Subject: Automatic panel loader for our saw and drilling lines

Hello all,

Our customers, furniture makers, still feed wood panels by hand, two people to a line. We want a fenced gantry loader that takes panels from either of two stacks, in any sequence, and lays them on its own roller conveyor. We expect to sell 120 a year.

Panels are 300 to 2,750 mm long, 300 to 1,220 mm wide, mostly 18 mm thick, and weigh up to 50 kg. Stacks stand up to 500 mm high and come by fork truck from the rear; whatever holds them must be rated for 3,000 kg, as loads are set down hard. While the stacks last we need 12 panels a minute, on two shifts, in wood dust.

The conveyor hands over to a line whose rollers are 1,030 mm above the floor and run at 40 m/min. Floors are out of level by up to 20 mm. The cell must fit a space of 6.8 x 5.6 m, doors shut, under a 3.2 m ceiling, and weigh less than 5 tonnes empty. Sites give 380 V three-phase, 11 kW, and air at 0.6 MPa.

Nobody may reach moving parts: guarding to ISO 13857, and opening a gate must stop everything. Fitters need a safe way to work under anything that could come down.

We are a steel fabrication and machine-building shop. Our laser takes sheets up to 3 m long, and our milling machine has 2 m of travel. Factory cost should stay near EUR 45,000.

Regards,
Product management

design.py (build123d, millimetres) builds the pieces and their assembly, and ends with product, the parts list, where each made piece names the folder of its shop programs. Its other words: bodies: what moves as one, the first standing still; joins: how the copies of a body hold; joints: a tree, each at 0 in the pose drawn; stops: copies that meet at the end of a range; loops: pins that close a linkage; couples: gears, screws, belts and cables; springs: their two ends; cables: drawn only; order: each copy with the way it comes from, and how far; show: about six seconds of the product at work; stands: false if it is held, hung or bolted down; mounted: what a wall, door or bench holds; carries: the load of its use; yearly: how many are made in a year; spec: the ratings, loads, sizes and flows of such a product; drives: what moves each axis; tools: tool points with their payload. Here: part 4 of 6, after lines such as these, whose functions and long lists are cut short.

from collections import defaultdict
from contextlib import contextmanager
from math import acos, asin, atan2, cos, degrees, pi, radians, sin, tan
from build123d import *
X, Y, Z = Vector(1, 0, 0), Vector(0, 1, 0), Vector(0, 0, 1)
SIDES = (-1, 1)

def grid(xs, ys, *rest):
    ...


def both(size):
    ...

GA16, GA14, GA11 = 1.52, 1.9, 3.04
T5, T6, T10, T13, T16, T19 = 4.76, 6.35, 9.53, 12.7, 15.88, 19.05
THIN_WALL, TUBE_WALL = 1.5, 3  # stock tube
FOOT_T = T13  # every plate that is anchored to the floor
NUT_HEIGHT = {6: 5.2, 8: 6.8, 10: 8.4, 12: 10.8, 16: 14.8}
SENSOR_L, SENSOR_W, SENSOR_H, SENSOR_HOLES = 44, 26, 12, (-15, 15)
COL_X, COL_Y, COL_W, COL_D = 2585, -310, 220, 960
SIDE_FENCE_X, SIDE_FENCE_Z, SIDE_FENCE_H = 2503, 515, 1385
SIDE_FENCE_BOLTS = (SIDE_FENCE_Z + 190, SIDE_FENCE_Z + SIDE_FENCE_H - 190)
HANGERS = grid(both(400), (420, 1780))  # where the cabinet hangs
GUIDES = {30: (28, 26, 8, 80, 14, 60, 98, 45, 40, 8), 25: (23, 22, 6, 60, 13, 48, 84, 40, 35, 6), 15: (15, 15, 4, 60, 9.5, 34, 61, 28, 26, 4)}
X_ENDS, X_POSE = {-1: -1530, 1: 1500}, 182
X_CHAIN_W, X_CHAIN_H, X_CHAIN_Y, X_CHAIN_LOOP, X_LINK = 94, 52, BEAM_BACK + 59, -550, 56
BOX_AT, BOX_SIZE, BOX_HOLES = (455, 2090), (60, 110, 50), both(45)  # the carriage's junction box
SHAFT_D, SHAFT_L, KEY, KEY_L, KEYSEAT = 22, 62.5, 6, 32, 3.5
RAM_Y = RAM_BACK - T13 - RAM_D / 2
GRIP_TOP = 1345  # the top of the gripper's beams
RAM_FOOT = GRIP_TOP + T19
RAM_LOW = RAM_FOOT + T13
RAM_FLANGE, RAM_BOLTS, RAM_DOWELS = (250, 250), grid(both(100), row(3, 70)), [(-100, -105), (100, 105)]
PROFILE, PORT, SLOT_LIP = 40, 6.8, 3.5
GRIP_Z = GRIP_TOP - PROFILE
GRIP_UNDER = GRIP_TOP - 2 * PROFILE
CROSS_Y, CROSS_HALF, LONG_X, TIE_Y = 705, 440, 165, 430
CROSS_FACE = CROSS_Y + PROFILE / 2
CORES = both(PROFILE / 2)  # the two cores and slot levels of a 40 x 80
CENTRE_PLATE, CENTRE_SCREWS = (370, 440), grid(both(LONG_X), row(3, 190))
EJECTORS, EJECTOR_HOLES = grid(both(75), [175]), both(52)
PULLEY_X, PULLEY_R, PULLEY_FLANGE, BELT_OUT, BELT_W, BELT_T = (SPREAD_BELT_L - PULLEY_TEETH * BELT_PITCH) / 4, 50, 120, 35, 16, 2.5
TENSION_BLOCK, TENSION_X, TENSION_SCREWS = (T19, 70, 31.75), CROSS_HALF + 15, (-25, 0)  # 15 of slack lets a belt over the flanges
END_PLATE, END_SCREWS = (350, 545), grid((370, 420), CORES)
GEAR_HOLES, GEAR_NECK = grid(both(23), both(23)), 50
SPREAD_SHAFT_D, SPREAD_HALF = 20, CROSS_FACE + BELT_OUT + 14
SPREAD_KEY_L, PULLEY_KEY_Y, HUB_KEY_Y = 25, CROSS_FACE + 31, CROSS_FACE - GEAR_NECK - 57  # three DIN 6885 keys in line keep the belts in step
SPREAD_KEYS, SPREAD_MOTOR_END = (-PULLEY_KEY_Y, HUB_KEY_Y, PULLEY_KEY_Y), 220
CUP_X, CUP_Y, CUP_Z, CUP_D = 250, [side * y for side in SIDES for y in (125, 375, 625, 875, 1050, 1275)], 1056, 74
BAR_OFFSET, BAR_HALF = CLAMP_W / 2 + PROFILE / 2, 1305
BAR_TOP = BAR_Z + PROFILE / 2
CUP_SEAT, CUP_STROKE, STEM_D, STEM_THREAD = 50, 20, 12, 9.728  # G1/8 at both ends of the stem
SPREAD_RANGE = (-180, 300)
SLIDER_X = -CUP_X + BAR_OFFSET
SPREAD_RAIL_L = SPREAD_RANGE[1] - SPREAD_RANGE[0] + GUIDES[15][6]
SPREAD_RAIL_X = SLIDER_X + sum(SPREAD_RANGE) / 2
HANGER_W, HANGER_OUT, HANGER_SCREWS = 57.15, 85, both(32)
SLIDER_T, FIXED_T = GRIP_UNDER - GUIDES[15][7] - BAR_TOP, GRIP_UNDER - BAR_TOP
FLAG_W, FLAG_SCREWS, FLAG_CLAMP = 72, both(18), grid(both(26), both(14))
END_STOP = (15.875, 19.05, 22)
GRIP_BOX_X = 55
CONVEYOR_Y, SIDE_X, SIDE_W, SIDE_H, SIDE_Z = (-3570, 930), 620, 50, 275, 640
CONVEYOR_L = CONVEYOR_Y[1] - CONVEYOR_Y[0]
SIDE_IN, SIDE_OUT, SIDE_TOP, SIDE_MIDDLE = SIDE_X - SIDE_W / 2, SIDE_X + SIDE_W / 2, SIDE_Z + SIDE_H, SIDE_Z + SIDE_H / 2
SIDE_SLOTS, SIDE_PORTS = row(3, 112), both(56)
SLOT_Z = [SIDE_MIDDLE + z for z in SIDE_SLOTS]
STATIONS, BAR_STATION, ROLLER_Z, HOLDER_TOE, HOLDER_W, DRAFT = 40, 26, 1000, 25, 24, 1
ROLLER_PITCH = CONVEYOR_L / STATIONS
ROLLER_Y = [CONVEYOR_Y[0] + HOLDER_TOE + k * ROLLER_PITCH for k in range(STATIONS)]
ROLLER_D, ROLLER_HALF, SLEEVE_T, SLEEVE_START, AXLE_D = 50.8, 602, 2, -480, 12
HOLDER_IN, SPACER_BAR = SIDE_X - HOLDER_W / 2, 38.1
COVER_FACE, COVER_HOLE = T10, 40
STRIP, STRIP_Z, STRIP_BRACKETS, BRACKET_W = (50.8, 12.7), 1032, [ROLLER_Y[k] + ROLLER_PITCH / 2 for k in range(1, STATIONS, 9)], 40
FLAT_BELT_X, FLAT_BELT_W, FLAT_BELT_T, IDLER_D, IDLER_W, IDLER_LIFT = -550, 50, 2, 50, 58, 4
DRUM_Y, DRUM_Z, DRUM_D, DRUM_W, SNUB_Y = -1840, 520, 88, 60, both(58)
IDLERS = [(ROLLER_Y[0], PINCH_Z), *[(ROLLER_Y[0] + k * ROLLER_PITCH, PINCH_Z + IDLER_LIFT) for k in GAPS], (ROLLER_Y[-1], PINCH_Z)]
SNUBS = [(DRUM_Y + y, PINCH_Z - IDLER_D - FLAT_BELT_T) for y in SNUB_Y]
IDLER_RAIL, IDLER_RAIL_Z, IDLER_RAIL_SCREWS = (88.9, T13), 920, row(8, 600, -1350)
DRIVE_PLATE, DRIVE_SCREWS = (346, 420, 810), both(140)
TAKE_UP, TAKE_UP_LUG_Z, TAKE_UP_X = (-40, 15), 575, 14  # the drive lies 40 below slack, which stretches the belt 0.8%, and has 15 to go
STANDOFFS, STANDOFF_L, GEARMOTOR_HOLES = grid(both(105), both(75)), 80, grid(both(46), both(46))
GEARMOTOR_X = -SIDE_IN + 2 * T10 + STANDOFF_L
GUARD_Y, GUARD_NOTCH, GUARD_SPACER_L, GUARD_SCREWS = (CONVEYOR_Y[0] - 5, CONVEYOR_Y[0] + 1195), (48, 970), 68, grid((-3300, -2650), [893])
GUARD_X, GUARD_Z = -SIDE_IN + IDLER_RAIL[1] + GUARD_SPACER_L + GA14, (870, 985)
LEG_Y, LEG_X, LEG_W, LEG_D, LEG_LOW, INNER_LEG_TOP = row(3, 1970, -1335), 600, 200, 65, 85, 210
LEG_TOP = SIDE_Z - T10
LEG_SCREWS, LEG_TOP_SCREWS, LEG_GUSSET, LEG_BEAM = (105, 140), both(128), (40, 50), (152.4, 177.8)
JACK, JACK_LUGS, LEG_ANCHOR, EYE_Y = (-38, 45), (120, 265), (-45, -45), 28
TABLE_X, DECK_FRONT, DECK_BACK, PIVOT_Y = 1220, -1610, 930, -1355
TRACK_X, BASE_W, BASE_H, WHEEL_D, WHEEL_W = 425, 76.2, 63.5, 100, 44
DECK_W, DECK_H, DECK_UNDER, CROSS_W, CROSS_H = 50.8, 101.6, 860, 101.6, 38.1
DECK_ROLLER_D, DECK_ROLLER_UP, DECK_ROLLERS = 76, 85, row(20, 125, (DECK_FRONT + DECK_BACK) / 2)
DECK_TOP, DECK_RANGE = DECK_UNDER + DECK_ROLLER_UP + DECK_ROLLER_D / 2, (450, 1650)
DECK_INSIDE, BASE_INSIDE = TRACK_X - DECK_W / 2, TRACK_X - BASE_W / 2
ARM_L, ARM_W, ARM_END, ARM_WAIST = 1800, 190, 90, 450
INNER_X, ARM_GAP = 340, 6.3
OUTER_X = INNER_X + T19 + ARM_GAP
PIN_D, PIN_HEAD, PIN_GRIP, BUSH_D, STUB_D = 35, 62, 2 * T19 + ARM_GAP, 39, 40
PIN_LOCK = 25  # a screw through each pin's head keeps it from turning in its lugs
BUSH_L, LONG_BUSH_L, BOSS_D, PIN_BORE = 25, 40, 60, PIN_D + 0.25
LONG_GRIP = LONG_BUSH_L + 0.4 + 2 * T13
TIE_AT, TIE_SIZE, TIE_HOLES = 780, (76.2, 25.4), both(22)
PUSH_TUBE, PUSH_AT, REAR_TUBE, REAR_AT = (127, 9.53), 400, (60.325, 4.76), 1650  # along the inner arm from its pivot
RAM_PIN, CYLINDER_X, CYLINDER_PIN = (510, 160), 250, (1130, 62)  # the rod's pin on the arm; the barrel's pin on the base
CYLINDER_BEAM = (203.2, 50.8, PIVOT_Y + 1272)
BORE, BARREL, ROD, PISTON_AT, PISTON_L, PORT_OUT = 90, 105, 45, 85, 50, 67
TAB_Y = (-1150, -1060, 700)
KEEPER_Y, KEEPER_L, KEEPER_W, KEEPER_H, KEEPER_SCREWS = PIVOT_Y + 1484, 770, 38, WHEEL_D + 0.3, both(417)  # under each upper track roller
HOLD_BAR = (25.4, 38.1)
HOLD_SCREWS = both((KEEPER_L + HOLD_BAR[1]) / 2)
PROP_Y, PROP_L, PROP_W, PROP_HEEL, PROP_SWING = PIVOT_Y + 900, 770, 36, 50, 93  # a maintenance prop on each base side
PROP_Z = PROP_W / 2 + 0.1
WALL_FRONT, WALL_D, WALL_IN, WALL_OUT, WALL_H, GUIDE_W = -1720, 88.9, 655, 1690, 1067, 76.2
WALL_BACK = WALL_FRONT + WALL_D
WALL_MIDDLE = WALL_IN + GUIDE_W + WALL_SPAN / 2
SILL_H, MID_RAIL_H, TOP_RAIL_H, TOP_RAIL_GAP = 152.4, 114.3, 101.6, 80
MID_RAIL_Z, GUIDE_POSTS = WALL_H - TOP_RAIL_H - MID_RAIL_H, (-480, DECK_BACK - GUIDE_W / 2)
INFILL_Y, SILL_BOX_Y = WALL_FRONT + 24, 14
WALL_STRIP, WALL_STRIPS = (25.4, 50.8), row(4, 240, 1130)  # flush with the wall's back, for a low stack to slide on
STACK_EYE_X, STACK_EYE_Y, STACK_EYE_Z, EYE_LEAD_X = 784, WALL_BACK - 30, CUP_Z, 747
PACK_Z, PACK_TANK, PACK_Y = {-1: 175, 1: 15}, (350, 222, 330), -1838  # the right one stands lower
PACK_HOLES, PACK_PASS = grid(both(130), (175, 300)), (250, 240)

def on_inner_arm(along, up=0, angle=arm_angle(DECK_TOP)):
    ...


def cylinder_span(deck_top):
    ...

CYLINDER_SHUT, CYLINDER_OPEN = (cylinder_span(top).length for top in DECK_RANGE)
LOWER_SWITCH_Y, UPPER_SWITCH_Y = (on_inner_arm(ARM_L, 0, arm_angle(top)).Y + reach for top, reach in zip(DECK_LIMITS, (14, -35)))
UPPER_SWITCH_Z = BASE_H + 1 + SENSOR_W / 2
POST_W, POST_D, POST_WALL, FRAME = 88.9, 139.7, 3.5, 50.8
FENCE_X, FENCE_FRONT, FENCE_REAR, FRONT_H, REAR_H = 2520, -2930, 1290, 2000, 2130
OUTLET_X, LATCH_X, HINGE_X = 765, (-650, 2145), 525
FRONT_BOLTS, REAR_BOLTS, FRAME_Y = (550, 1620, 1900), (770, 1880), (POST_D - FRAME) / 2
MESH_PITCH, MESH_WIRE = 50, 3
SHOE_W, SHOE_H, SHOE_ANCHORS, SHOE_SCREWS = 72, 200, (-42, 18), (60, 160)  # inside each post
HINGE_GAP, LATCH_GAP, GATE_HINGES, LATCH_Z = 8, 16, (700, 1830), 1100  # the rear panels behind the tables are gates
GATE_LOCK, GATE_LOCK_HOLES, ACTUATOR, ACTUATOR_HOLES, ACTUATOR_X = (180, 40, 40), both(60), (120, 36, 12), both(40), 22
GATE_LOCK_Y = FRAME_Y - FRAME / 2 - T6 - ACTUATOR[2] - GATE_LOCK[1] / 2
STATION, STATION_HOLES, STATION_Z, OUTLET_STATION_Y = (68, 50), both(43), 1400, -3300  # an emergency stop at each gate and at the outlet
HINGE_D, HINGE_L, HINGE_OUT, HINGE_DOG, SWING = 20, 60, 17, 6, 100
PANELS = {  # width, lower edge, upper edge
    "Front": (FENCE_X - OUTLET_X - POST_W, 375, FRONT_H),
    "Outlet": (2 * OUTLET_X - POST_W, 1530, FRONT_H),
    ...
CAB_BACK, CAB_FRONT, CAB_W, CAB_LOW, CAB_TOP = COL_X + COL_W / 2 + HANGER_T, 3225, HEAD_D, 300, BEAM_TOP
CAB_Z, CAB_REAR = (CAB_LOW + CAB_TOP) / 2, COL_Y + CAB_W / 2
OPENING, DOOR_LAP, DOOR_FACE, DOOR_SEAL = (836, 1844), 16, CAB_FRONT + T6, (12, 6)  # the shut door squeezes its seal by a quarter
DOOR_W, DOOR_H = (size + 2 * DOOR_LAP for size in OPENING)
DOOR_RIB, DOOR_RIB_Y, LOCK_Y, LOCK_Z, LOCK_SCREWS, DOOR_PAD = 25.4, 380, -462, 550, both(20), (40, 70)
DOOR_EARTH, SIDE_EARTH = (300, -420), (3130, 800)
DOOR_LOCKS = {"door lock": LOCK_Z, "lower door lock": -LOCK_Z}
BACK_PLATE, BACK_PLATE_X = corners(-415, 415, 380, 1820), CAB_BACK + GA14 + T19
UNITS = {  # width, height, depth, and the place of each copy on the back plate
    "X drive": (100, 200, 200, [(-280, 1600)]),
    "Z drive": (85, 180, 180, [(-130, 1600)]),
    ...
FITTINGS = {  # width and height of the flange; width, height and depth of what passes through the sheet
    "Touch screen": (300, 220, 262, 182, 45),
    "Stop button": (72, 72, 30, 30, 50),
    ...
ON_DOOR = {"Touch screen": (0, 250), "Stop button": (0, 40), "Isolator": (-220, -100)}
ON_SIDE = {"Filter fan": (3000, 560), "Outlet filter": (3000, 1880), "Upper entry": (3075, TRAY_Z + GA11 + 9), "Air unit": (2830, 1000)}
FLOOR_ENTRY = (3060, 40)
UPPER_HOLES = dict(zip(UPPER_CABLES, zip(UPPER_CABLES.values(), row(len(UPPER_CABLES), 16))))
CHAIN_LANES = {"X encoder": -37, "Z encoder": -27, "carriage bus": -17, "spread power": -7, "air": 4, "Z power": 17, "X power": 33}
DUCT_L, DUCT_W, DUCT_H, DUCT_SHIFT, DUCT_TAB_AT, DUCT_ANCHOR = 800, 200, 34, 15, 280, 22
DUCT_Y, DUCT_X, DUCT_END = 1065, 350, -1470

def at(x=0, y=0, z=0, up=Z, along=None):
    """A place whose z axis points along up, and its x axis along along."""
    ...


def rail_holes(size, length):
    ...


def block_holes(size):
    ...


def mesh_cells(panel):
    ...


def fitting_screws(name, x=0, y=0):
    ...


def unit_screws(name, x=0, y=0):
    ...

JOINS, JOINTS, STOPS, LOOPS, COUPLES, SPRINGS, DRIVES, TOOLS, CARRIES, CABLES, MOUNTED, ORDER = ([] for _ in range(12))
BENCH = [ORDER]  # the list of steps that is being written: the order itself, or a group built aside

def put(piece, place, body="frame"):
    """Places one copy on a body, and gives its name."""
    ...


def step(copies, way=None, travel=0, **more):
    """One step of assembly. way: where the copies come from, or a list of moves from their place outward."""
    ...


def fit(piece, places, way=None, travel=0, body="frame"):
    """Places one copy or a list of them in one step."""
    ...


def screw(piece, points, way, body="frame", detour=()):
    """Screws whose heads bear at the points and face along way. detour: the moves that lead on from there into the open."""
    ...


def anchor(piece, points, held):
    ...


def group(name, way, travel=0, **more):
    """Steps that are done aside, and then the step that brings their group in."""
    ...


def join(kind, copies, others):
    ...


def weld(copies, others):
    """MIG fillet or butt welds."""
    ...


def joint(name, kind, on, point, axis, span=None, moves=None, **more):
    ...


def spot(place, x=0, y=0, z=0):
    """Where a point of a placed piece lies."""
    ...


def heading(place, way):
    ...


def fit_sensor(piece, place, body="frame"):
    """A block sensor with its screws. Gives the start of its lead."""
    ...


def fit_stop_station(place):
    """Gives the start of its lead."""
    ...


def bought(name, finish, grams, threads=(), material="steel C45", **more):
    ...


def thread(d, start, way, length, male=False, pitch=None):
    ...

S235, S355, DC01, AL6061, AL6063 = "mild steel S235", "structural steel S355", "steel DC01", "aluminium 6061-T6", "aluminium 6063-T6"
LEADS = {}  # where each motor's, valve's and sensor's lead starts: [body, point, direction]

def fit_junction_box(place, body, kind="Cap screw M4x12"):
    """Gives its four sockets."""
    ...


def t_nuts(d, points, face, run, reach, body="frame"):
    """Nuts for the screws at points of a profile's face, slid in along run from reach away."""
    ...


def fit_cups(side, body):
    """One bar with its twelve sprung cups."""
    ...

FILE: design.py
def fit_gripper():
    c, on, slider = X_POSE, "ram", "cup bar"
    point = lambda x, y, z: Vector(c + x, RAM_Y + y, z)
    with group("gripper", -Z, 100):
        fit("Long beam", [at(*point(x, CROSS_Y - PROFILE / 2, GRIP_Z), -Y) for x in both(LONG_X)], body=on)
        t_nuts(8, [point(x, y, GRIP_TOP) for x, y in CENTRE_SCREWS], Z, Y, 1000, on)
        fit("Gripper tie", [at(*point(PROFILE / 2 - LONG_X, y, GRIP_Z), X) for y in both(TIE_Y)], Z, 100, on)
        for side in SIDES:
            screw("Cap screw M8x60", [point(side * (LONG_X + PROFILE / 2), y, GRIP_Z + z) for y, z in grid(both(TIE_Y), CORES)], X * side, on)
        fit("Centre plate", at(*point(0, 0, GRIP_TOP)), Z, 30, on)
        screw("Cap screw M8x30", [point(x, y, RAM_FOOT) for x, y in CENTRE_SCREWS], Z, on)
        join("press", fit("Dowel 8x30", [at(*point(x, y, GRIP_TOP + 1)) for x, y in RAM_DOWELS], Z, 40, on), "Centre plate-1")
        fit("Ejector", [at(*point(x, y, RAM_FOOT)) for x, y in EJECTORS], Z, 30, on)
        screw("Cap screw M4x12", [point(x + dx, y, RAM_FOOT + 5) for x, y in EJECTORS for dx in EJECTOR_HOLES], Z, on)
        for end in SIDES:
            out, y = Y * end, end * CROSS_Y
            fit("Cross beam", at(*point(-CROSS_HALF, y, GRIP_Z), X), out, 50, on)
            screw("Cap screw M8x60", [point(x, end * CROSS_FACE, GRIP_Z + z) for x, z in grid(both(LONG_X), CORES)], out, on)
            rail_nuts = [point(SPREAD_RAIL_X + x, y, GRIP_UNDER) for x in rail_holes(15, SPREAD_RAIL_L)[::2]]
            stops = [point(SPREAD_RAIL_X + x, y, GRIP_UNDER) for x in both((SPREAD_RAIL_L + END_STOP[0]) / 2)]
            t_nuts(6, [stops[1], *[point(CUP_X + BAR_OFFSET + x, y, GRIP_UNDER) for x in FLAG_SCREWS]], -Z, X, 400, on)
            t_nuts(4, rail_nuts, -Z, -X, 600, on)
            t_nuts(6, stops[:1], -Z, -X, 40, on)
            fit("Spread rail", at(*point(SPREAD_RAIL_X, y, GRIP_UNDER), -Z), -Z, 30, on)
            screw("Cap screw M4x18", [p - Z * GUIDES[15][4] for p in rail_nuts], -Z, on)
            guide = fit("Spread block", at(*point(SLIDER_X, y, GRIP_UNDER), -Z), [-X * 260, -Z * 40], body=slider)
            blocks = fit("End stop", [at(*p, -Z) for p in stops], -Z, 30, on)
            screw("Cap screw M6x30", [p - Z * END_STOP[2] for p in stops], -Z, on)
            fit("Slider hanger", at(*point(SLIDER_X, y, BAR_TOP), Z, X * end), -Z, 30, slider)
            screw("Cap screw M4x18", [point(SLIDER_X + dx, y + dy, BAR_TOP + SLIDER_T - 14) for dx, dy in block_holes(15)], -Z, slider)
            fit("Fixed hanger", at(*point(CUP_X + BAR_OFFSET, y, BAR_TOP)), -Z, 30, on)
            screw("Cap screw M6x30", [point(CUP_X + BAR_OFFSET + x, y, GRIP_UNDER - 20) for x in FLAG_SCREWS], -Z, on)
            if end > 0:
                t_nuts(4, [point(GRIP_BOX_X + x, y, GRIP_TOP) for x in BOX_HOLES], Z, X, 500, on)
                LEADS["gripper box"] = fit_junction_box(at(*point(GRIP_BOX_X, y, GRIP_TOP), Z, Y), on)
                STOPS.extend({"joint": slider, "at": limit, "between": [guide, stop]} for limit, stop in zip(SPREAD_RANGE, blocks))
            fit("Bearing plate", at(*point(0, end * CROSS_FACE, GRIP_Z), out), out, 30, on)
            screw("Cap screw M8x55", [point(x, end * (CROSS_FACE - PROFILE), GRIP_Z + z) for x, z in END_SCREWS], -out, on)
            tensioner = at(*point(0, end * CROSS_FACE, GRIP_Z), out, -X)
            t_nuts(8, [spot(tensioner, x, z) for x, z in END_SCREWS], out, -X, 120, on)
            fit("Idler plate", tensioner, out, 30, on)
            screw("Button screw M8x25", [spot(tensioner, x, z, T16) for x, z in END_SCREWS], out, on)
            fit("Tension block", tensioner * Pos(TENSION_X, 0), -out, 40, on)
            screw("Cap screw M6x45", [spot(tensioner, TENSION_X + TENSION_BLOCK[0] / 2, z, -TENSION_BLOCK[2]) for z in TENSION_SCREWS], -out, on)
            screw("Cap screw M10x40", [spot(tensioner, CROSS_HALF + 40, CORES[1], -PROFILE / 2)], -X, on)
        # The shaft that turns both belts, with its gearmotor inside the rear plate
        gear = at(*point(PULLEY_X, CROSS_FACE, GRIP_Z), -Y, -X)
        motor = [put("Spread gearbox", gear, on), put("Spread hub", gear * Pos(0, 0, GEAR_NECK) * Rot(0, 0, 90), "spread")]
        step(motor, X, 250)
        screw("Button screw M6x25", [point(PULLEY_X + x, CROSS_FACE + T16, GRIP_Z + z) for x, z in GEAR_HOLES], Y, on)
        key = lambda y: fit("Key 6x6x25", at(*point(PULLEY_X + SPREAD_SHAFT_D / 2 - KEYSEAT, y, GRIP_Z), X), X, 20, "spread")
        on_key = lambda y: screw("Set screw M6x8", [point(PULLEY_X + SPREAD_SHAFT_D / 2 + 10.5, y, GRIP_Z)], X, "spread")
        with group("spread shaft", -Y, 2 * SPREAD_HALF + 20):
            shaft = fit("Spread shaft", at(*point(PULLEY_X, -SPREAD_HALF, GRIP_Z), Y), body="spread")
            key(HUB_KEY_Y)
        on_key(CROSS_FACE - GEAR_NECK - 65)
        LEADS["spread motor"], LEADS["spread power"] = ([on, spot(gear, SPREAD_MOTOR_END, -31, GEAR_NECK + z), -X] for z in (22, 44))
        joint("spread", "hinge", on, point(PULLEY_X, 0, GRIP_Z), Y, [degrees(limit / PULLEY_R) for limit in SPREAD_RANGE])
        for end, label in zip(SIDES, ("front", "rear")):
            out, face, idler = Y * end, end * (CROSS_FACE + T16), f"{label} spread idler"
            seat = at(*point(PULLEY_X, face, GRIP_Z), -out)
            step([outer := put("Bearing outer ring", seat, on), inner := put("Bearing inner ring", seat, "spread")], out, 60)
            join("press", outer, f"Bearing plate-{1 + (end > 0)}")
            join("press", inner, shaft)
            key(end * PULLEY_KEY_Y)
            pulley = fit("Drive pulley", at(*point(PULLEY_X, face, GRIP_Z), out), out, 50, "spread")
            on_key(end * (CROSS_FACE + BELT_OUT))
            place = at(*point(-PULLEY_X, face, GRIP_Z), out)
            step([put("Idler pulley stud", place, on), wheel := put("Idler pulley", place, idler)], out, 40)
            joint(idler, "hinge", on, spot(place), Y)
            flag = fit("Belt flag", at(*point(SLIDER_X, end * CROSS_Y, 0), out.cross(Z), out), out, 80, slider)
            screw("Cap screw M6x16", [point(SLIDER_X + x, end * (CROSS_Y + HANGER_OUT + T5), BAR_TOP + SLIDER_T / 2) for x in FLAG_SCREWS], out, slider)
            loop = put("Spread belt", at(*point(0, end * (CROSS_FACE + BELT_OUT) + BELT_W / 2, GRIP_Z), -Y), on)
            BENCH[-1].append({"put": [loop], "in_place": "threaded"})
            top = point(SLIDER_X, end * (CROSS_FACE + BELT_OUT), GRIP_Z + PULLEY_R)
            clamp = fit("Belt clamp", at(*top), Z, 20, slider)
            screw("Cap screw M5x12", [top + Vector(x, y, 8) for x, y in FLAG_CLAMP], Z, slider)
            COUPLES.append({"follows": idler, "drive": "spread", "between": [wheel, pulley], "belt": loop})
        joint(slider, "slide", on, point(SLIDER_X, CROSS_Y, GRIP_UNDER - 9), X, SPREAD_RANGE)
        COUPLES.append({"follows": slider, "drive": "spread", "ratio": radians(PULLEY_R), "between": [pulley, clamp], "belt": loop})
        for side, body, kind, height in ((-1, slider, "Cap screw M6x45", SLIDER_T), (1, on, "Cap screw M6x30", 20)):
            with group(f"cup row {side}", -Z, 100):
                fit_cups(side, body)
            for dy in HANGER_SCREWS:
                for y in both(CROSS_Y):
                    screw(kind, [point(side * CUP_X + BAR_OFFSET, y + dy, BAR_TOP + height)], Z, body, [-X * 80, Z * 200] if side < 0 and y * dy > 0 else ())
    screw("Cap screw M10x30", [point(x, y, RAM_LOW) for x, y in RAM_BOLTS], Z, on)
    # 0.32 N m x 60 x 0.55 in the worm; 3000 rpm. The motor's brake holds the setting, and its absolute encoder needs no homing.
    DRIVES.append({"joint": "spread", "by": motor, "rated": 10, "peak": 20, "speed": 300, "brake": True})
    TOOLS.append({"on": "Centre plate-1", "at": point(0, 0, CUP_Z), "payload_kg": 50})
    CARRIES.append({"on": ["Cup bar-1", "Cup bar-2"], "newtons": 500})


G18 = dict(d=STEM_THREAD, pitch=0.907)
SPREAD_MOTOR = "servo gearmotor 24 V 100 W with absolute encoder, brake and built-in driver, separate 16 A power plug, worm gearbox 030, 60:1, keyed hollow shaft 20"
SPREAD_IDLER = "flanged belt idler T10, 32 teeth, on two sealed bearings and an M12 stud"


def fit_leg_frame(y, eye):
    """eye: the side of the cross beam on which its photocell looks up between two rollers."""
    legs = {side: at(side * LEG_X, y, 0, Z, X * side) for side in SIDES}
    for side, leg in legs.items():
        with group(f"leg foot {y:.0f} {side}", Z, 50):
            foot, inner = fit("Leg foot", leg), fit("Inner leg", leg, Z, 30)
            weld(inner, [foot, fit("Lower jack lug", leg * Pos(0, 0, JACK_LUGS[0]), -X * side, 70)])
        anchor("Anchor M12", [spot(leg, *LEG_ANCHOR, FOOT_T)], [foot])
    with group(f"leg frame {y:.0f}", Z, 150):
        beam = fit("Leg beam", at(-eye * (LEG_X - T5), y, LEG_TOP - LEG_BEAM[1] / 2, X * eye, Y * eye))
        for side, leg in legs.items():
            out = X * side
            post, top = fit("Leg", leg, out, 80), fit("Leg top", leg * Pos(0, 0, LEG_TOP), Z, 30)
            weld(post, [beam, top, fit("Upper jack lug", leg * Pos(0, 0, JACK_LUGS[1]), -out, 70)])
            weld(fit("Leg gusset", [at(*spot(leg, 0, dy - T6 / 2, LEG_TOP), Y * side, out) for dy in both(LEG_W / 2 - 16)], out, 50), [post, top])
            fit("Stud M16x200", leg * Pos(*JACK, JACK_LUGS[1] + T10), -Z, 220)
            fit("Nut M16", leg * Pos(*JACK, JACK_LUGS[0] + T10), -Z, 100)
    for side, leg in legs.items():
        fit("Nut M16", leg * Pos(*JACK, JACK_LUGS[0] - NUT_HEIGHT[16]), [-Z * 50, -X * side * 120])
        screw("Button screw M8x20", [spot(leg, 0, 0, z) for z in LEG_SCREWS], X * side)
        fit("Nut M8", [at(*spot(leg, -2 * T5, 0, z), -X * side) for z in LEG_SCREWS], -X * side, 120)


def fit_roller(k):
    """One station: its roller or bar between two holders, slid in along the beams' slots."""
    y, name = ROLLER_Y[k], f"roller {k + 1}"
    with group(name, -Y, y - CONVEYOR_Y[0] + ROLLER_PITCH):
        if k == BAR_STATION:
            tube = fit("Spacer bar", at(0, y, ROLLER_Z, X))
        else:
            step([put("Roller axle", place := at(0, y, ROLLER_Z, X)), tube := put("Roller shell", place, name)])
            join("glue", fit("Roller sleeve", at(SLEEVE_START, y, ROLLER_Z, X), X, ROLLER_HALF - SLEEVE_START + 40, name), tube)
            joint(name, "hinge", "frame", (ROLLER_HALF - 10, y, ROLLER_Z), X)
        for side in SIDES:
            out = X * side
            fit("Roller holder", at(side * SIDE_X, y, SIDE_TOP, X), out, 30)
            if k == BAR_STATION:
                screw("Cap screw M10x40", [(side * (HOLDER_IN + HOLDER_W), y, ROLLER_Z)], out)
    return tube


def fit_conveyor_drive():
    gear, plate_face = at(GEARMOTOR_X, DRUM_Y, DRUM_Z, X), -SIDE_IN + T10
    with group("conveyor drive", X, 100):
        fit("Motor plate", gear * Pos(0, 0, -T10))
        motor = [put("Gearmotor", gear), put("Gearmotor shaft", gear, "conveyor")]
        step(motor, X, 100)
        screw("Cap screw M8x25", [spot(gear, x, y, -T10) for x, y in GEARMOTOR_HOLES], -X)
        fit("Key 6x6x32", at(FLAT_BELT_X - KEY_L / 2 + 0.05, DRUM_Y + SHAFT_D / 2 - 0.5, DRUM_Z, X), Y, 20, "conveyor")
        drum = fit("Belt drum", at(FLAT_BELT_X - DRUM_W / 2, DRUM_Y, DRUM_Z, X), -X, 70, "conveyor")
        fit("Set screw M6x8", at(FLAT_BELT_X, DRUM_Y + SHAFT_D / 2 + 10.5, DRUM_Z, Y), Y, 40, "conveyor")
        fit("Standoff", [at(plate_face, DRUM_Y + y, DRUM_Z + z, X) for y, z in STANDOFFS], -X, 30)
        with group("drive plate", -X, 30):
            drive_plate = fit("Drive plate", at(-SIDE_IN, DRUM_Y, DRUM_Z, X))
            weld(fit("Take-up lug", [at(-SIDE_IN, DRUM_Y + y, TAKE_UP_LUG_Z, Z, -X) for y in DRIVE_SCREWS], -X, 30), drive_plate)
        screw("Cap screw M10x100", [spot(gear, x, y) for x, y in STANDOFFS], X)
    screw("Cap screw M8x20", [(plate_face, DRUM_Y + y, z) for y, z in grid(DRIVE_SCREWS, SLOT_Z[:2])], X)
    screw("Hex bolt M10x80", [(-SIDE_IN - TAKE_UP_X, DRUM_Y + y, SIDE_Z - 80) for y in DRIVE_SCREWS], -Z)
    joint("conveyor", "hinge", "frame", spot(gear), X)
    # 10.2 N m x 10 x 0.95 at 1400 rpm: the rollers' sleeves run at 42 m/min.
    DRIVES.append({"joint": "conveyor", "by": motor, "rated": 97, "peak": 145, "speed": 840, "brake": False})
    LEADS["conveyor motor"] = ["frame", spot(gear, 135, 0, 265), Y]
    return drum


def fit_conveyor():
    for y, eye in zip(LEG_Y, (1, -1, 1)):
        fit_leg_frame(y, eye)
    LEADS["exit eye"], LEADS["drop eye"] = (fit_sensor("Photocell", at(0, y + eye * EYE_Y, LEG_TOP)) for y, eye in zip(LEG_Y, (1, -1)))
    cover_y = [y - end * COVER_HOLE for end, y in zip(SIDES, CONVEYOR_Y)]
    for side in SIDES:
        inside, under = grid(cover_y, SLOT_Z[:2]), [(side * SIDE_X, y + dy, SIDE_Z) for y in LEG_Y for dy in LEG_TOP_SCREWS]
        if side < 0:
            inside += grid(IDLER_RAIL_SCREWS, SLOT_Z[2:]) + grid([DRUM_Y + y for y in DRIVE_SCREWS], SLOT_Z[:2])
        with group(f"side beam {side}", Z, 60):
            fit("Side beam", at(side * SIDE_X, CONVEYOR_Y[1], SIDE_MIDDLE, -Y))
            t_nuts(8, under, -Z, -Y, CONVEYOR_L)
            t_nuts(8, [(side * SIDE_IN, y, z) for y, z in inside], -X * side, -Y, CONVEYOR_L)
            if side > 0:
                t_nuts(8, grid([SIDE_OUT], STRIP_BRACKETS, SLOT_Z[2]), X, -Y, CONVEYOR_L)
                t_nuts(4, [(SIDE_OUT, OUTLET_STATION_Y + y, SLOT_Z[1]) for y in STATION_HOLES], X, -Y, 400)
        screw("Cap screw M8x20", [(x, y, LEG_TOP) for x, y, _ in under], -Z)
    rail_face = -SIDE_IN + IDLER_RAIL[1]
    fit("Idler rail", at(-SIDE_IN, 0, 0, X), X, 40)
    screw("Button screw M8x22", grid([rail_face], IDLER_RAIL_SCREWS, SLOT_Z[2]), X)
    drum, wheels = fit_conveyor_drive(), []
    tubes = {k: fit_roller(k) for k in reversed(range(STATIONS))}
    for k, (y, z) in enumerate(IDLERS + SNUBS):
        place, name = at(rail_face, y, z, X), f"belt idler {k + 1}"
        piece = "End idler" if k in (0, len(IDLERS) - 1) else "Belt idler"
        step([put(f"{piece} stud", place), wheel := put(piece, place, name)], X, 120)
        joint(name, "hinge", "frame", (FLAT_BELT_X, y, z), X)
        wheels.append((name, wheel, k >= len(IDLERS)))
    loop = put("Flat belt", at(FLAT_BELT_X - FLAT_BELT_W / 2, 0, 0, X))
    BENCH[-1].append({"put": [loop], "in_place": "threaded"})
    wheels += [(f"roller {k + 1}", tube, True) for k, tube in tubes.items() if k != BAR_STATION]
    COUPLES.extend({"follows": name, "drive": "conveyor", "between": [wheel, drum], "belt": loop, "crossed": crossed} for name, wheel, crossed in wheels)
    with group("nip guard", [X * 110, -Z * 30, -Y * 1300]):
        guard = fit("Nip guard", at(up=-Y))
        weld(fit("Nip guard end", at(0, GUARD_Y[0], 0, -Y), -Y, 20), guard)
        weld(fit("Guard spacer", [at(rail_face, y, z, X) for y, z in GUARD_SCREWS], -X, 30), guard)
    screw("Cap screw M6x80", [(GUARD_X, y, z) for y, z in GUARD_SCREWS], X)
    LEADS["outlet stop"] = fit_stop_station(at(SIDE_OUT, OUTLET_STATION_Y, SLOT_Z[1], X))
    for end, y, hole in zip(SIDES, CONVEYOR_Y, cover_y):
        fit("End cover", at(0, y, 0, Z, -X * end), Y * end, 80)
        for side in SIDES:
            screw("Button screw M8x12", [(side * (SIDE_IN - GA14), hole, z) for z in SLOT_Z[:2]], -X * side)
        fit("Beam cap", [at(side * SIDE_X, y + (end + side) * T10 / 2, SIDE_MIDDLE, -Y * side, X * side) for side in SIDES], Y * end, 30)
        screw("Button screw M8x25", [(x, y + end * T10, SIDE_MIDDLE + z) for x, z in grid(both(SIDE_X), SIDE_PORTS)], Y * end)
    fit("Strip bracket", [at(0, y, 0, -Y) for y in STRIP_BRACKETS], X, 60)
    screw("Button screw M8x14", grid([SIDE_OUT + T5], STRIP_BRACKETS, SLOT_Z[2]), X)
    fit("Guide strip", at(SIDE_X, 0, STRIP_Z, Z, Y), Z, 20)
    screw("Button screw M6x18", grid([SIDE_X], STRIP_BRACKETS, STRIP_Z + STRIP[1]), Z)


ROLLER = "conveyor roller 50.8 x 1208, steel tube on two sealed 6201 bearings, spring-loaded axle 12"
BELT_IDLER = "flanged flat-belt idler 50 x 58 on two sealed bearings and an M12 stud"
END_IDLER = "crowned flat-belt idler 50 x 58 on two sealed bearings and an M12 stud"
GEARMOTOR = "three-phase motor 400 V 1.5 kW, 1400 rpm, with helical gearbox 10:1, flange mounted"


def fit_pin(piece, body, x, side, point, along, *detour):
    """A headed pin, put in from side through what lies about x, with its circlip, and its locking screw toward along."""
    grip = LONG_GRIP if piece == "Long pin" else PIN_GRIP
    place = at(x + side * grip / 2, point.Y, point.Z, -X * side, along)
    pin = fit(piece, place, [X * side * (grip + 15), *detour], body=body)
    join("snap", fit("Circlip 35", place * Pos(0, 0, grip + 0.15), -X * side, 10, body), pin)
    screw("Cap screw M6x14", [spot(place, PIN_LOCK, 0, -6)], X * side, body, detour)


def clevis(piece, x, point, along, way, travel, body):
    grip, t = (PIN_GRIP, T10) if piece == "Pivot lug" else (LONG_GRIP, T13)
    return fit(piece, [at(x + dx - t / 2, point.Y, point.Z, X, along) for dx in both((grip - t) / 2)], way, travel, body)


def fit_prop(name, x, side, member):
    """It lies on the base side, and swings up against its own heel."""
    prop = fit("Prop", at(x + T16 / 2, PROP_Y, BASE_H + PROP_Z, -X, -Y), Z, 50, name)
    fit("Shoulder screw 12x16", at(x + side * 8, PROP_Y, BASE_H + PROP_Z, -X * side), -X * side, 40)
    joint(name, "hinge", "frame", (x, PROP_Y, BASE_H + PROP_Z), -X, (0, PROP_SWING))
    STOPS.extend({"joint": name, "at": end, "between": [prop, member]} for end in (0, PROP_SWING))


def fit_table_base(side):
    tx, label = side * TABLE_X, "Left" if side < 0 else "Right"
    wall_y, guide_x = WALL_FRONT + WALL_D / 2, side * (WALL_IN + GUIDE_W / 2)
    across = lambda piece, y, h: fit(piece, at(tx - BASE_INSIDE, y, h / 2, X), Z, 100)
    with group(f"table base {side}", Z, 100):
        sides = fit("Base side", [at(tx + x, DECK_BACK, BASE_H / 2, -Y) for x in both(TRACK_X)])
        front, rear = across("Pivot cross", PIVOT_Y, BASE_H), across("Base cross", DECK_BACK - CROSS_W / 2 - 10, BASE_H)
        beam = across("Cylinder beam", CYLINDER_BEAM[2], CYLINDER_BEAM[1])
        weld([front, rear, beam, across("Switch cross", LOWER_SWITCH_Y, CYLINDER_BEAM[1])], sides)
        tabs = []
        for s, member in zip(SIDES, sides):
            weld(clevis("Base lug", tx + s * (INNER_X + T19 / 2), on_inner_arm(0), Y, Z, 60, "frame"), front)
            weld(clevis("Barrel lug", tx + s * CYLINDER_X, Vector(0, PIVOT_Y + CYLINDER_PIN[0], CYLINDER_PIN[1]), Y, Z, 80, "frame"), beam)
            tabs += fit("Anchor tab", [at(tx + s * BASE_INSIDE, y, 0, Z, -X * s) for y in TAB_Y], -X * s, 30)
            weld(tabs[-len(TAB_Y):], member)
            weld(fit("Hold-down post", [at(tx + s * TRACK_X, KEEPER_Y + y, BASE_H) for y in HOLD_SCREWS], Z, 30), member)
            weld(fit("Prop lug", at(tx + s * (TRACK_X + 8), PROP_Y, BASE_H + PROP_Z, X * s, Y * s), Z, 30), member)
        upper_switch = at(tx - TRACK_X - BASE_W / 2, UPPER_SWITCH_Y, UPPER_SWITCH_Z, X)
        weld(fit("Switch tab", upper_switch * Pos(0, 0, -T6), -X, 10), sides[0])
        rail = lambda piece, z, start=0: fit(piece, at(side * (WALL_IN + GUIDE_W + start), wall_y, z, X * side, Y), -Y, 120)
        corner = fit("Corner post", at(guide_x, wall_y), -Y, 120)
        sill = rail("Wall sill", SILL_H / 2)
        post = fit("Wall post", at(side * (WALL_OUT - WALL_D / 2), wall_y), -Y, 120)
        middle = rail("Wall rail", MID_RAIL_Z + MID_RAIL_H / 2)
        weld(fit("Photocell tab", at(side * STACK_EYE_X, STACK_EYE_Y, STACK_EYE_Z, -Y), Z, 30), middle)
        top = rail("Wall top rail", WALL_H - TOP_RAIL_H / 2, TOP_RAIL_GAP)
        weld([sill, middle], [corner, post])
        weld(top, [post, middle])
        weld(sill, sides[side < 0])
        weld(post, sides[side > 0])
        weld(fit(f"{label} infill", at(side * WALL_MIDDLE, INFILL_Y + GA11, 0, -Y), Y, 100), [sill, middle, corner, post])
        weld(fit("Wall strip", [at(side * x, WALL_BACK - WALL_STRIP[1] / 2, SILL_H) for x in WALL_STRIPS], Y, 100), [sill, middle])
        weld(fit("Wall post cap", at(side * (WALL_OUT - WALL_D / 2), wall_y, WALL_H), Z, 20), post)
        weld(fit("Corner post cap", at(guide_x, wall_y, WALL_H), Z, 20), corner)
        weld(fit("Top rail cap", at(side * (WALL_IN + GUIDE_W + TOP_RAIL_GAP), wall_y, WALL_H - TOP_RAIL_H / 2, -X * side, Y), Z, 120), top)
        ties = fit("Guide tie", [at(side * (WALL_IN + GUIDE_W), y, BASE_H / 2, X * side, Y) for y in GUIDE_POSTS], -X * side, 40)
        posts = fit("Guide post", [at(guide_x, y) for y in GUIDE_POSTS], -X * side, 40)
        for tie, stand in zip(ties, posts):
            weld(tie, [stand, sides[side < 0]])
        weld(fit("Side guide", at(guide_x, DECK_BACK, WALL_H - TOP_RAIL_H / 2, -Y), Z, 120), [corner, *posts])
    anchor("Anchor M12", [(tx + s * (BASE_INSIDE - 42), y, FOOT_T) for s in SIDES for y in TAB_Y], tabs)
    pack = Vector(side * WALL_MIDDLE, PACK_Y, PACK_Z[side])
    lid = pack + Z * PACK_TANK[2]
    step([put("Oil tank", at(*pack)), put("Pump motor", at(*lid)), put("Valve block", at(*lid)), put("Oil filler", at(*(lid + Vector(-135, -45, 0))))], -Y, 100)
    screw("Cap screw M10x20", [(pack.X + x, INFILL_Y + GA11, pack.Z + z) for x, z in PACK_HOLES], Y)
    LEADS["pack", side] = lid
    LEADS["table box", side] = fit_junction_box(at(side * WALL_MIDDLE, wall_y + SILL_BOX_Y, SILL_H, Z, Y), "frame")
    LEADS["stack", side] = fit_sensor("Photocell", at(side * STACK_EYE_X, STACK_EYE_Y, STACK_EYE_Z, Y, -X * side))
    for end in SIDES:
        mouth = at(side * EYE_LEAD_X, STACK_EYE_Y + SENSOR_H / 2, MID_RAIL_Z + (1 + end) * MID_RAIL_H / 2, Z * end)
        join("press", fit("Cable bush", mouth, Z * end, 15), middle)
    LEADS["lower switch", side] = fit_sensor("Limit switch", at(tx - BASE_INSIDE + 15, LOWER_SWITCH_Y, CYLINDER_BEAM[1], Z, Y))
    LEADS["upper switch", side] = fit_sensor("Limit switch", upper_switch * Rot(0, 0, 180))
    for s, hand, member in zip(SIDES, ("left", "right"), sides):
        fit_prop(f"{label.lower()} table's {hand} prop", tx + s * TRACK_X, s, member)


def fit_wheel(name, arm, stub, x, side, point):
    place = at(x + side * (TRACK_X - WHEEL_W / 2), point.Y, point.Z, X * side)
    with group(name, X * side, 60):
        wheel = fit("Track roller", place, body=name)
        join("press", fit("Wheel bush", place * Pos(0, 0, (WHEEL_W - LONG_BUSH_L) / 2), X * side, 50, name), wheel)
    join("snap", fit("Circlip 35", place * Pos(0, 0, WHEEL_W + 0.15), X * side, 10, arm), stub)
    joint(name, "hinge", arm, spot(place, 0, 0, WHEEL_W / 2), X)


def fit_table(side):
    tx, label = side * TABLE_X, "left" if side < 0 else "right"
    inner, outer, deck, lift = (f"{label} {name}" for name in ("inner arms", "outer arms", "deck", "lift"))
    low, centre, high = (on_inner_arm(s) for s in (0, ARM_L / 2, ARM_L))
    hang, run = Vector(0, low.Y, high.Z), Vector(0, high.Y, low.Z)
    rising, falling, shift = (high - low).normalized(), (run - hang).normalized(), X * tx
    hands = dict(zip(SIDES, ("left", "right")))
    fit_table_base(side)
    joint(inner, "hinge", "frame", low + shift + X * (INNER_X + T19 / 2), X)
    joint(outer, "hinge", inner, centre + shift + X * (OUTER_X + T19 / 2), X)
    joint(deck, "hinge", outer, hang + shift + X * (OUTER_X + T19 / 2), X)
    LOOPS.append({"between": ["frame", f"{label} lower right wheel"], "type": "slot", "at": run + shift + X * TRACK_X, "axis": X, "along": Y})
    LOOPS.append({"between": [deck, f"{label} upper right wheel"], "type": "slot", "at": high + shift + X * TRACK_X, "axis": X, "along": Y})
    with group(inner, Z, 200):
        push = fit("Push tube", at(*(on_inner_arm(PUSH_AT) + shift - X * INNER_X), X), body=inner)
        for s in SIDES:
            weld(clevis("Rod lug", tx + s * CYLINDER_X, on_inner_arm(PUSH_AT), rising, X * s, 150, inner), push)
        arms = [fit("Inner arm", at(*(centre + shift + X * s * INNER_X), X * s, rising), X * s, 40, inner) for s in SIDES]
        weld([push, fit("Rear tube", at(*(on_inner_arm(REAR_AT) + shift - X * INNER_X), X), Z, 150, inner)], arms)
        stubs = [fit("Long stub", at(*(high + shift + X * s * (INNER_X + T19)), X * s), X * s, 30, inner) for s in SIDES]
        seats = [at(*(low + shift + X * s * (INNER_X + (T19 - LONG_BUSH_L) / 2)), X * s) for s in SIDES]
        bosses = [fit("Pivot boss", seat, X * s, 50, inner) for s, seat in zip(SIDES, seats)]
        for arm, stub, boss in zip(arms, stubs, bosses):
            weld([stub, boss], arm)
        for s, seat, stub, boss in zip(SIDES, seats, stubs, bosses):
            join("press", fit("Pivot bush", seat, X * s, 50, inner), boss)
            fit_wheel(f"{label} upper {hands[s]} wheel", inner, stub, tx, s, high)
    for s in SIDES:
        fit_pin("Long pin", "frame", tx + s * (INNER_X + T19 / 2), s, low, Y)
    for s in SIDES:
        with group(f"{outer} {s}", [Z * 40, X * s * 20, -Y * 150, Z * 900]):
            arm = fit("Outer arm", at(*(centre + shift + X * s * OUTER_X), X * s, falling), body=outer)
            stub = fit("Short stub", at(*(run + shift + X * s * (OUTER_X + T19)), X * s), X * s, 30, outer)
            weld(stub, arm)
            seats = [hang + X * s * (OUTER_X + (T19 - BUSH_L) / 2), centre + X * s * (OUTER_X + T19 - BUSH_L)]
            join("press", fit("Arm bush", [at(*(seat + shift), X * s) for seat in seats], X * s, 40, outer), arm)
            fit_wheel(f"{label} lower {hands[s]} wheel", outer, stub, tx, s, run)
        fit_pin("Pivot pin", inner, tx + s * (INNER_X + PIN_GRIP / 2), -s, centre, rising)
    for end in SIDES:
        fit("Arm tie", at(*(centre + shift + falling * end * TIE_AT - X * OUTER_X), X, falling), Z, 150, outer)
    for s in SIDES:
        for end in SIDES:
            screw("Hex bolt M12x40", [centre + shift + falling * (end * TIE_AT + d) + X * s * (OUTER_X + T19) for d in TIE_HOLES], X * s, outer, [Z * 1000])
    fit("Hold-down rail", [at(tx + x, KEEPER_Y, BASE_H + KEEPER_H) for x in both(TRACK_X)], Z, 60)
    screw("Hex bolt M12x60", [(tx + x, KEEPER_Y + y, BASE_H + KEEPER_H + HOLD_BAR[1]) for x, y in grid(both(TRACK_X), HOLD_SCREWS)], Z)
    span, eye = cylinder_span(DECK_TOP), on_inner_arm(*RAM_PIN)
    stroke = (CYLINDER_SHUT - span.length, CYLINDER_OPEN - span.length)
    for s, rod in zip(SIDES, (lift, f"{lift} twin")):
        barrel, top = f"{rod} barrel", eye + shift + X * s * CYLINDER_X
        parts = [put("Cylinder barrel", place := at(*(top - span), span.normalized(), X), barrel), put("Cylinder rod", at(*top, span.normalized(), X), rod)]
        step(parts, Z, 200)
        fit_pin("Long pin", "frame", top.X, -s, top - span, Y)
        fit_pin("Long pin", inner, top.X, -s, top, rising)
        joint(barrel, "hinge", "frame", top - span, X)
        joint(rod, "slide", barrel, top - span * 0.4, span.normalized(), stroke if rod == lift else None)
        LOOPS.append({"between": [rod, inner], "at": top, "axis": X})
        LEADS["cylinder", side, s] = [barrel, spot(place, 0, PORT_OUT, PISTON_AT - 8), heading(place, Y)]
        if rod == lift:
            # Both cylinders, 90 bore, at 16 MPa: 3 t at the lowest deck needs 157 kN and about 10 of friction.
            # The pump gives 7 l/min, and the check valve holds the load.
            DRIVES.append({"joint": lift, "by": parts, "rated": 203000, "peak": 203000, "speed": 9, "brake": True})
            STOPS.extend({"joint": lift, "at": limit, "between": parts} for limit in stroke)
    with group(deck, Z, 200):
        members = fit("Deck side", [at(tx + x, DECK_BACK, DECK_UNDER + DECK_H / 2, -Y) for x in both(TRACK_X)], body=deck)
        crosses = fit("Deck cross", [at(tx - DECK_INSIDE, y, DECK_UNDER + CROSS_H / 2, X) for y in (PIVOT_Y, DECK_FRONT + CROSS_W / 2, PIVOT_Y + ARM_L / 2, DECK_BACK - CROSS_W / 2)], -Z, 60, deck)
        weld(crosses, members)
        combs = fit("Roller comb", [at(tx + s * (DECK_INSIDE - T6 / 2) - T6 / 2, 0, DECK_UNDER + DECK_ROLLER_UP, X) for s in SIDES], Z, 80, deck)
        for s, comb, member in zip(SIDES, combs, members):
            weld(comb, member)
            weld(clevis("Pivot lug", tx + s * (OUTER_X + T19 / 2), hang, -Y, -Z, 60, deck), crosses[0])
    for s in SIDES:
        fit_pin("Pivot pin", deck, tx + s * (OUTER_X + T19 / 2), s, hang, -Y, -Z * 300)
    fit("Track keeper", [at(tx + x, KEEPER_Y, DECK_UNDER, -X, Y) for x in both(TRACK_X)], -Z, 120, deck)
    screw("Cap screw M8x14", [(tx + x, KEEPER_Y + y, DECK_UNDER - T5) for x, y in grid(both(TRACK_X), KEEPER_SCREWS)], -Z, deck, [-Z * 130])
    rollers = []
    for k, y in enumerate(DECK_ROLLERS):
        place, name = at(tx, y, DECK_UNDER + DECK_ROLLER_UP, X), f"{label} deck roller {k + 1}"
        step([axle := put("Deck axle", place, deck), roller := put("Deck roller", place, name)], Z, 60)
        join("rests", axle, combs)
        joint(name, "hinge", deck, spot(place), X)
        rollers.append(roller)
    CARRIES.append({"on": rollers, "newtons": 29430})


CYLINDER = "hydraulic cylinder 90/45, stroke 380, 16 MPa, PTFE-bushed eyes 35 x 40, polyurethane seals, wiper and hose-burst valve"
POWER_UNIT = "hydraulic power unit 400 V 2.2 kW, 7 l/min, 16 MPa, 20 l tank, check, relief and 24 V lowering valve"
DECK_ROLLER = "gravity conveyor roller 76 x 775, sleeved steel tube, sealed bearings, axle 20 with flats"
BUSH = "wrapped steel and bronze bush with PTFE lining, ISO 3547, 35 x 39 x {}"


def fit_post(piece, x, y):
    with group(f"shoe {x} {y}", Z, 30):
        shoe = fit("Post shoe", at(x, y))
        weld(fit("Shoe tongue", at(x, y + POST_D / 2 - POST_WALL, 0, Z, -X), Z, 20), shoe)
    anchor("Anchor M12", [(x, y + dy, FOOT_T) for dy in SHOE_ANCHORS], [shoe])
    with group(f"post {x} {y}", Z, SHOE_H + 20):
        post = fit(piece, at(x, y))
        weld(fit("Post cap", at(x, y, (FRONT_H if y < 0 else REAR_H) - GA11), Z, 20), post)
    screw("Button screw M8x14", [(x, y + POST_D / 2, z) for z in SHOE_SCREWS], Y)
    return post


def weld_panel(panel, upright, place, body="frame"):
    """Frame and mesh. place: x along the panel from its middle, y into the cell."""
    width, low, high = PANELS[panel]
    uprights = fit(f"{upright} upright", [place * at(end * (width - FRAME) / 2, 0, low + FRAME, Z, X * end) for end in SIDES], body=body)
    if panel == "Long side":
        uprights.append(fit("Middle upright", place * Pos(0, 0, low + FRAME), Z, 20))
    rails = [fit(f"{panel} rail", place * at(-width / 2, 0, z, X), way, 20, body) for z, way in ((low + FRAME / 2, -Z), (high - FRAME / 2, Z))]
    weld(rails, uprights)
    weld(fit(f"{panel} mesh", place * at(0, FRAME / 2 + MESH_WIRE, (low + high) / 2, -Y), heading(place, Y), 10, body), rails + uprights[:2])
    return uprights

def fit_panel(panel, upright, x, y, inward, bolts, spacers=0):
    """spacers: the end, along y, at which it is screwed to a column."""
    place, half = at(x, y, 0, Z, inward.cross(Z)), PANELS[panel][0] / 2
    run = heading(place, X)
    with group(f"panel {x:.0f} {y:.0f}", -inward, 100):
        uprights = weld_panel(panel, upright, place)
        if spacers:
            weld(fit("Fence spacer", [at(x, y + spacers * half, z, Y * spacers) for z in bolts], Y * spacers, 10), uprights[run.Y * spacers > 0])
    for end in SIDES:
        screw("Cap screw M8x14", [spot(place, end * (half - THIN_WALL), 0, z) for z in bolts], -run * end, detour=[-run * end * FRAME])


@contextmanager
def hung(name, places, posts, **more):
    """A leaf on lift-off hinges, each welded to one of posts. The steps inside build the leaf; they are given a function that welds its hinge halves on."""
    out = heading(places[0], Y)
    pins = fit("Hinge pin half", places, out, 30)
    for pin, post in zip(pins, posts):
        weld(pin, post)

    def weld_hinges(stile):
        sockets = fit("Hinge socket half", places, out, 30, name)
        weld(sockets, stile)
        STOPS.append({"joint": name, "at": SWING, "between": [pins[0], sockets[0]]})
        return [pins[0], sockets[0]]

    with group(name, [Z * 45, out * 200], turn={"at": spot(places[0]), "axis": Z, "angle": 90}):
        yield weld_hinges
    joint(name, "hinge", "frame", spot(places[0], 0, 0, HINGE_L + 20), Z, (0, SWING), lifts_off=True, holds_by="hand", **more)


def fit_gate(panel, post, hinge_x, latch_x):
    name, width, edge, y = panel.lower(), PANELS[panel][0], hinge_x + POST_W / 2 + HINGE_GAP, FENCE_REAR + FRAME_Y
    place = at(latch_x - POST_W / 2, FENCE_REAR + GATE_LOCK_Y, LATCH_Z, -X, -Z)
    lock = fit("Gate switch", place, -X, 50)
    screw("Cap screw M5x12", [spot(place, x, 0, 8) for x in GATE_LOCK_HOLES], -X, detour=[-X * 40])
    LEADS[name] = ["frame", spot(place, GATE_LOCK[0] / 2, 0, GATE_LOCK[2] / 2), -Z]
    LEADS[name, "stop"] = fit_stop_station(at(latch_x, FENCE_REAR + POST_D / 2, STATION_Z, Y, -Z))
    with hung(name, [at(edge - HINGE_GAP / 2, y + FRAME / 2 + HINGE_OUT, z) for z in GATE_HINGES], [post, post]) as weld_hinges:
        latch_side, hinge_side = weld_panel(panel, "Gate", at(edge + width / 2, y, 0, Z, -X), name)
        weld(fit("Gate handle", at(edge + width - FRAME / 2, y + FRAME / 2, LATCH_Z, Y, Z), Y, 20, name), latch_side)
        tab = at(latch_x - POST_W / 2 - ACTUATOR_X, y - FRAME / 2, LATCH_Z, -Y, Z)
        weld(fit("Gate tab", tab, -Y, 20, name), latch_side)
        weld_hinges(hinge_side)
        actuator = fit("Gate actuator", tab * Pos(0, 0, T6), -Y, 20, name)
        screw("Cap screw M4x12", [spot(tab, x, 0, T6 + ACTUATOR[2] - 5) for x in ACTUATOR_HOLES], -Y, name)
    STOPS.append({"joint": name, "at": 0, "between": [actuator, lock]})


def fit_fence():
    front, rear = FENCE_FRONT - FRAME_Y, FENCE_REAR + FRAME_Y
    for side, label in zip(SIDES, ("Left", "Right")):
        fit_post(f"{label} front post", side * FENCE_X, FENCE_FRONT)
        fit_post("Outlet post", side * OUTLET_X, FENCE_FRONT)
    corner = fit_post("Left rear post", -FENCE_X, FENCE_REAR)
    fit_post("Right rear post", FENCE_X, FENCE_REAR)
    hinge_post = fit_post("Hinge post", HINGE_X, FENCE_REAR)
    for x in LATCH_X:
        fit_post("Latch post", x, FENCE_REAR)
    for side in SIDES:
        fit_panel("Front", "Front", side * (FENCE_X + OUTLET_X) / 2, front, Y, FRONT_BOLTS)
        for panel, end in (("Long side", -1), ("Short side", 1)):
            fit_panel(panel, "Side", side * SIDE_FENCE_X, COL_Y + end * (COL_D / 2 + T6 + PANELS[panel][0] / 2), -X * side, SIDE_FENCE_BOLTS, -end)
    fit_panel("Outlet", "Outlet", 0, front, Y, FRONT_BOLTS[1:])
    fit_panel("Rear", "Rear", (LATCH_X[0] + HINGE_X) / 2, rear, -Y, REAR_BOLTS)
    fit_panel("Narrow", "Rear", (LATCH_X[1] + FENCE_X) / 2, rear, -Y, REAR_BOLTS)
    fit_gate("Left gate", corner, -FENCE_X, LATCH_X[0])
    fit_gate("Right gate", hinge_post, HINGE_X, LATCH_X[1])


def mesh_entry(panel):
    w, h = (cells * MESH_PITCH + MESH_WIRE for cells in mesh_cells(panel))
    return bought(f"welded wire mesh 50 x 50 x 3, cut to {w} x {h}", "#38383a paint", round(w * h * 0.0022), material=S235)


HINGE = "weld-on lift-off hinge 20 x 126 with stop dogs, 100 degrees"


def fit_fitting(name, place, body="frame"):
    """place: on the sheet's outer face."""
    out = heading(place, Z)
    fit(name, place, out, FITTINGS[name][4] + 20, body)
    screw("Cap screw M4x8", [spot(place, x, y, -GA14) for x, y in fitting_screws(name)], -out, body, [-out * 110] + [X * 600] * (body == "frame"))
    LEADS[name] = [body, spot(place, 0, 0, -FITTINGS[name][4]), -out]


def fit_earth(place, sheet, body="frame"):
    """A stud on a sheet's inner face, with its terminal and nut. Gives the start of the lead."""
    up, place = heading(place, Z), place * Pos(0, 0, 2)
    weld(fit("Earth stud", place, up, 20, body), sheet)
    fit("Ring terminal", place, up, 25, body)
    fit("Nut M6", place * Pos(0, 0, 1), up, 25, body)
    return [body, spot(place, 24, 0, 3), heading(place, X)]


def fit_door(hinges, pads):
    inside = DOOR_FACE - GA14
    with hung("door", hinges, pads, after=dict.fromkeys(DOOR_LOCKS, 90)) as weld_hinges:
        door = fit("Cabinet door", at(inside, COL_Y, CAB_Z, X), body="door")
        weld(fit("Door rib", [at(inside - DOOR_RIB / 2, COL_Y + y, CAB_Z - DOOR_H / 2 + 70) for y in both(DOOR_RIB_Y)], -X, 30, "door"), door)
        weld(fit("Gate handle", at(DOOR_FACE, COL_Y - DOOR_RIB_Y, CAB_Z, X, Z), X, 20, "door"), door)
        STOPS.append({"joint": "door", "at": 0, "between": weld_hinges(door)})
        LEADS["door earth"] = fit_earth(at(inside, COL_Y + DOOR_EARTH[0], CAB_Z + DOOR_EARTH[1], -X, -Z), door, "door")
        join("glue", fit("Door seal", at(inside, COL_Y, CAB_Z, -X), -X, 40, "door"), door)
        for name, (y, z) in ON_DOOR.items():
            fit_fitting(name, at(DOOR_FACE, COL_Y + y, CAB_Z + z, X), "door")


def fit_cabinet():
    hinges = [at(DOOR_FACE + HINGE_OUT, COL_Y + (DOOR_W + HINGE_GAP) / 2, CAB_Z + z - HINGE_L, Z, -Y) for z in both(700)]
    with group("cabinet", X, 100):
        wrap = fit("Cabinet wrap", at(0, COL_Y, 0, -Y))
        weld(fit("Plate spacer", [at(CAB_BACK + GA14, COL_Y + y, z, X) for y, z in HANGERS], X, 30), wrap)
        sides = [fit("Cabinet front side", at(0, CAB_REAR - CAB_W + GA14, 0, -Y), -Y, 30), fit("Cabinet rear side", at(0, CAB_REAR, 0, -Y), Y, 30)]
        frame = fit("Door frame", at(CAB_FRONT - GA14, COL_Y, CAB_Z, X), X, 30)
        weld(sides, wrap)
        weld(frame, [wrap, *sides])
        pads = fit("Hinge pad", [at(CAB_FRONT, spot(hinge).Y + 3 + DOOR_PAD[0] / 2, spot(hinge).Z + HINGE_L / 2, X) for hinge in hinges], X, 20)
        weld(pads + fit("Lock pad", [at(CAB_FRONT, COL_Y + LOCK_Y, CAB_Z + z, X) for z in DOOR_LOCKS.values()], X, 20), frame)
        LEADS["cabinet earth"] = fit_earth(at(SIDE_EARTH[0], CAB_REAR - GA14, SIDE_EARTH[1], -Y, -Z), sides[1])
    with group("back plate", X, 600):
        fit("Back plate", at(BACK_PLATE_X, COL_Y, 0, X))
        for name, (_, _, _, places) in UNITS.items():
            fit(name, [at(BACK_PLATE_X + GA11, COL_Y + y, z, X) for y, z in places], X, 30)
        screw("Cap screw M4x10", [(BACK_PLATE_X + GA11 + 5, COL_Y + y, z) for name, sizes in UNITS.items() for place in sizes[3] for y, z in unit_screws(name, *place)], X)
    screw("Cap screw M10x45", [(BACK_PLATE_X + GA11, COL_Y + y, z) for y, z in HANGERS], X)
    for name, (x, z) in ON_SIDE.items():
        fit_fitting(name, at(x, CAB_REAR, z, Y, -X))
    fit_fitting("Floor entry", at(*FLOOR_ENTRY, CAB_LOW, -Z))
    fit_door(hinges, pads)
    for name, z in DOOR_LOCKS.items():
        lock = at(DOOR_FACE, COL_Y + LOCK_Y, CAB_Z + z, X)
        step([put("Lock housing", lock), put("Lock cam", lock, name)], X, 30)
        screw("Cap screw M4x12", [spot(lock, 0, y, 8) for y in LOCK_SCREWS], X)
        joint(name, "hinge", "frame", spot(lock, 0, 0, 10), X, (0, 90))


def fit_ducts():
    runs = [at(FLOOR_ENTRY[0] + DUCT_SHIFT, DUCT_Y - DUCT_W / 2 - 50 - DUCT_L / 2, 0, -Y)]
    runs += [at(DUCT_X + 150 + (k + 0.5) * DUCT_L, DUCT_Y, 0, X) for k in range(3)] + [at(DUCT_X, DUCT_END + (k + 0.5) * DUCT_L, 0, -Y) for k in range(3)]
    for k, run in enumerate(runs):
        places = [at(*spot(run, side * (DUCT_W / 2 + GA11), 0, side * DUCT_TAB_AT), Z, heading(run, X) * side) for side in SIDES]
        with group(f"duct {k + 1}", Z, 50):
            cover, tabs = fit("Duct cover", run), fit("Duct tab", places, Z, 50)
            weld(tabs, cover)
        anchor("Anchor M12", [spot(place, DUCT_ANCHOR, 0, FOOT_T) for place in places], tabs)


def fitting_entry(name, text, finish, grams):
    return bought(text, finish, grams, [thread(4, (x, y, 0), Z, 8) for x, y in fitting_screws(name)], "PC-ABS")


LOCK = "quarter-turn door latch, surface mounting, with its own stops and detents"


def route(lead, length, *legs):
    """Corners from a lead outward. A leg is (axis, where it ends), with a bend radius if that is given, or the name of the next body."""
    body, point, way = lead
    path = [(body, Vector(point), 0), (body, Vector(point) + way * length, 0)]
    for leg in legs:
        if isinstance(leg, str):
            body = leg
        else:
            axis, end, radius = (*leg, 0)[:3]
            path.append((body, path[-1][1] + axis * (end - path[-1][1].dot(axis)), radius))
    return path


def cable(d, path, back=(), finish="black rubber"):
    """A cable along path and then backward along back, with its corners rounded."""
    path = [*path, *back[::-1]]
    path = [corner for k, corner in enumerate(path) if k == 0 or (corner[1] - path[k - 1][1]).length > 0.5]
    spans = [b[1] - a[1] for a, b in zip(path, path[1:])]
    ways = [span.normalized() for span in spans]
    room = [span.length * (1 if k in (0, len(spans) - 1) else 0.5) for k, span in enumerate(spans)]
    through = [[path[0][0], path[0][1], ways[0]]]
    for k, (body, point, radius) in enumerate(path[1:-1]):
        reach = 0 if ways[k].dot(ways[k + 1]) > 0.999 else radius or min(3.5 * d, room[k], room[k + 1])
        through += [[body, point - ways[k] * reach, ways[k]], [body, point + ways[k + 1] * reach, ways[k + 1]]]
    through.append([path[-1][0], path[-1][1], ways[-1]])
    CABLES.append({"d": d, "finish": finish, "through": [stop for k, stop in enumerate(through) if k == 0 or (stop[1] - through[k - 1][1]).length > 0.5]})


def terminal(name, end=-1, across=0, copy=0):
    """A lead at the lower or upper terminals of a unit in the cabinet; across: in parts of its width."""
    w, h, d, places = UNITS[name]
    return ["frame", Vector(BACK_PLATE_X + GA11 + 0.6 * d, COL_Y + places[copy][0] + across * w, places[copy][1] + end * h / 2), Z * end]


def upper_exit(name, source, *legs):
    """Out of the cabinet's rear side and into the tray."""
    (x, z), lane = ON_SIDE["Upper entry"], CHAIN_LANES.get(name, -50)
    return route(source, 50, (X, x - UPPER_HOLES[name][1]), (Z, z), (Y, X_CHAIN_Y + 115 + lane), (X, 2330 + lane), (Y, X_CHAIN_Y + lane), *legs)
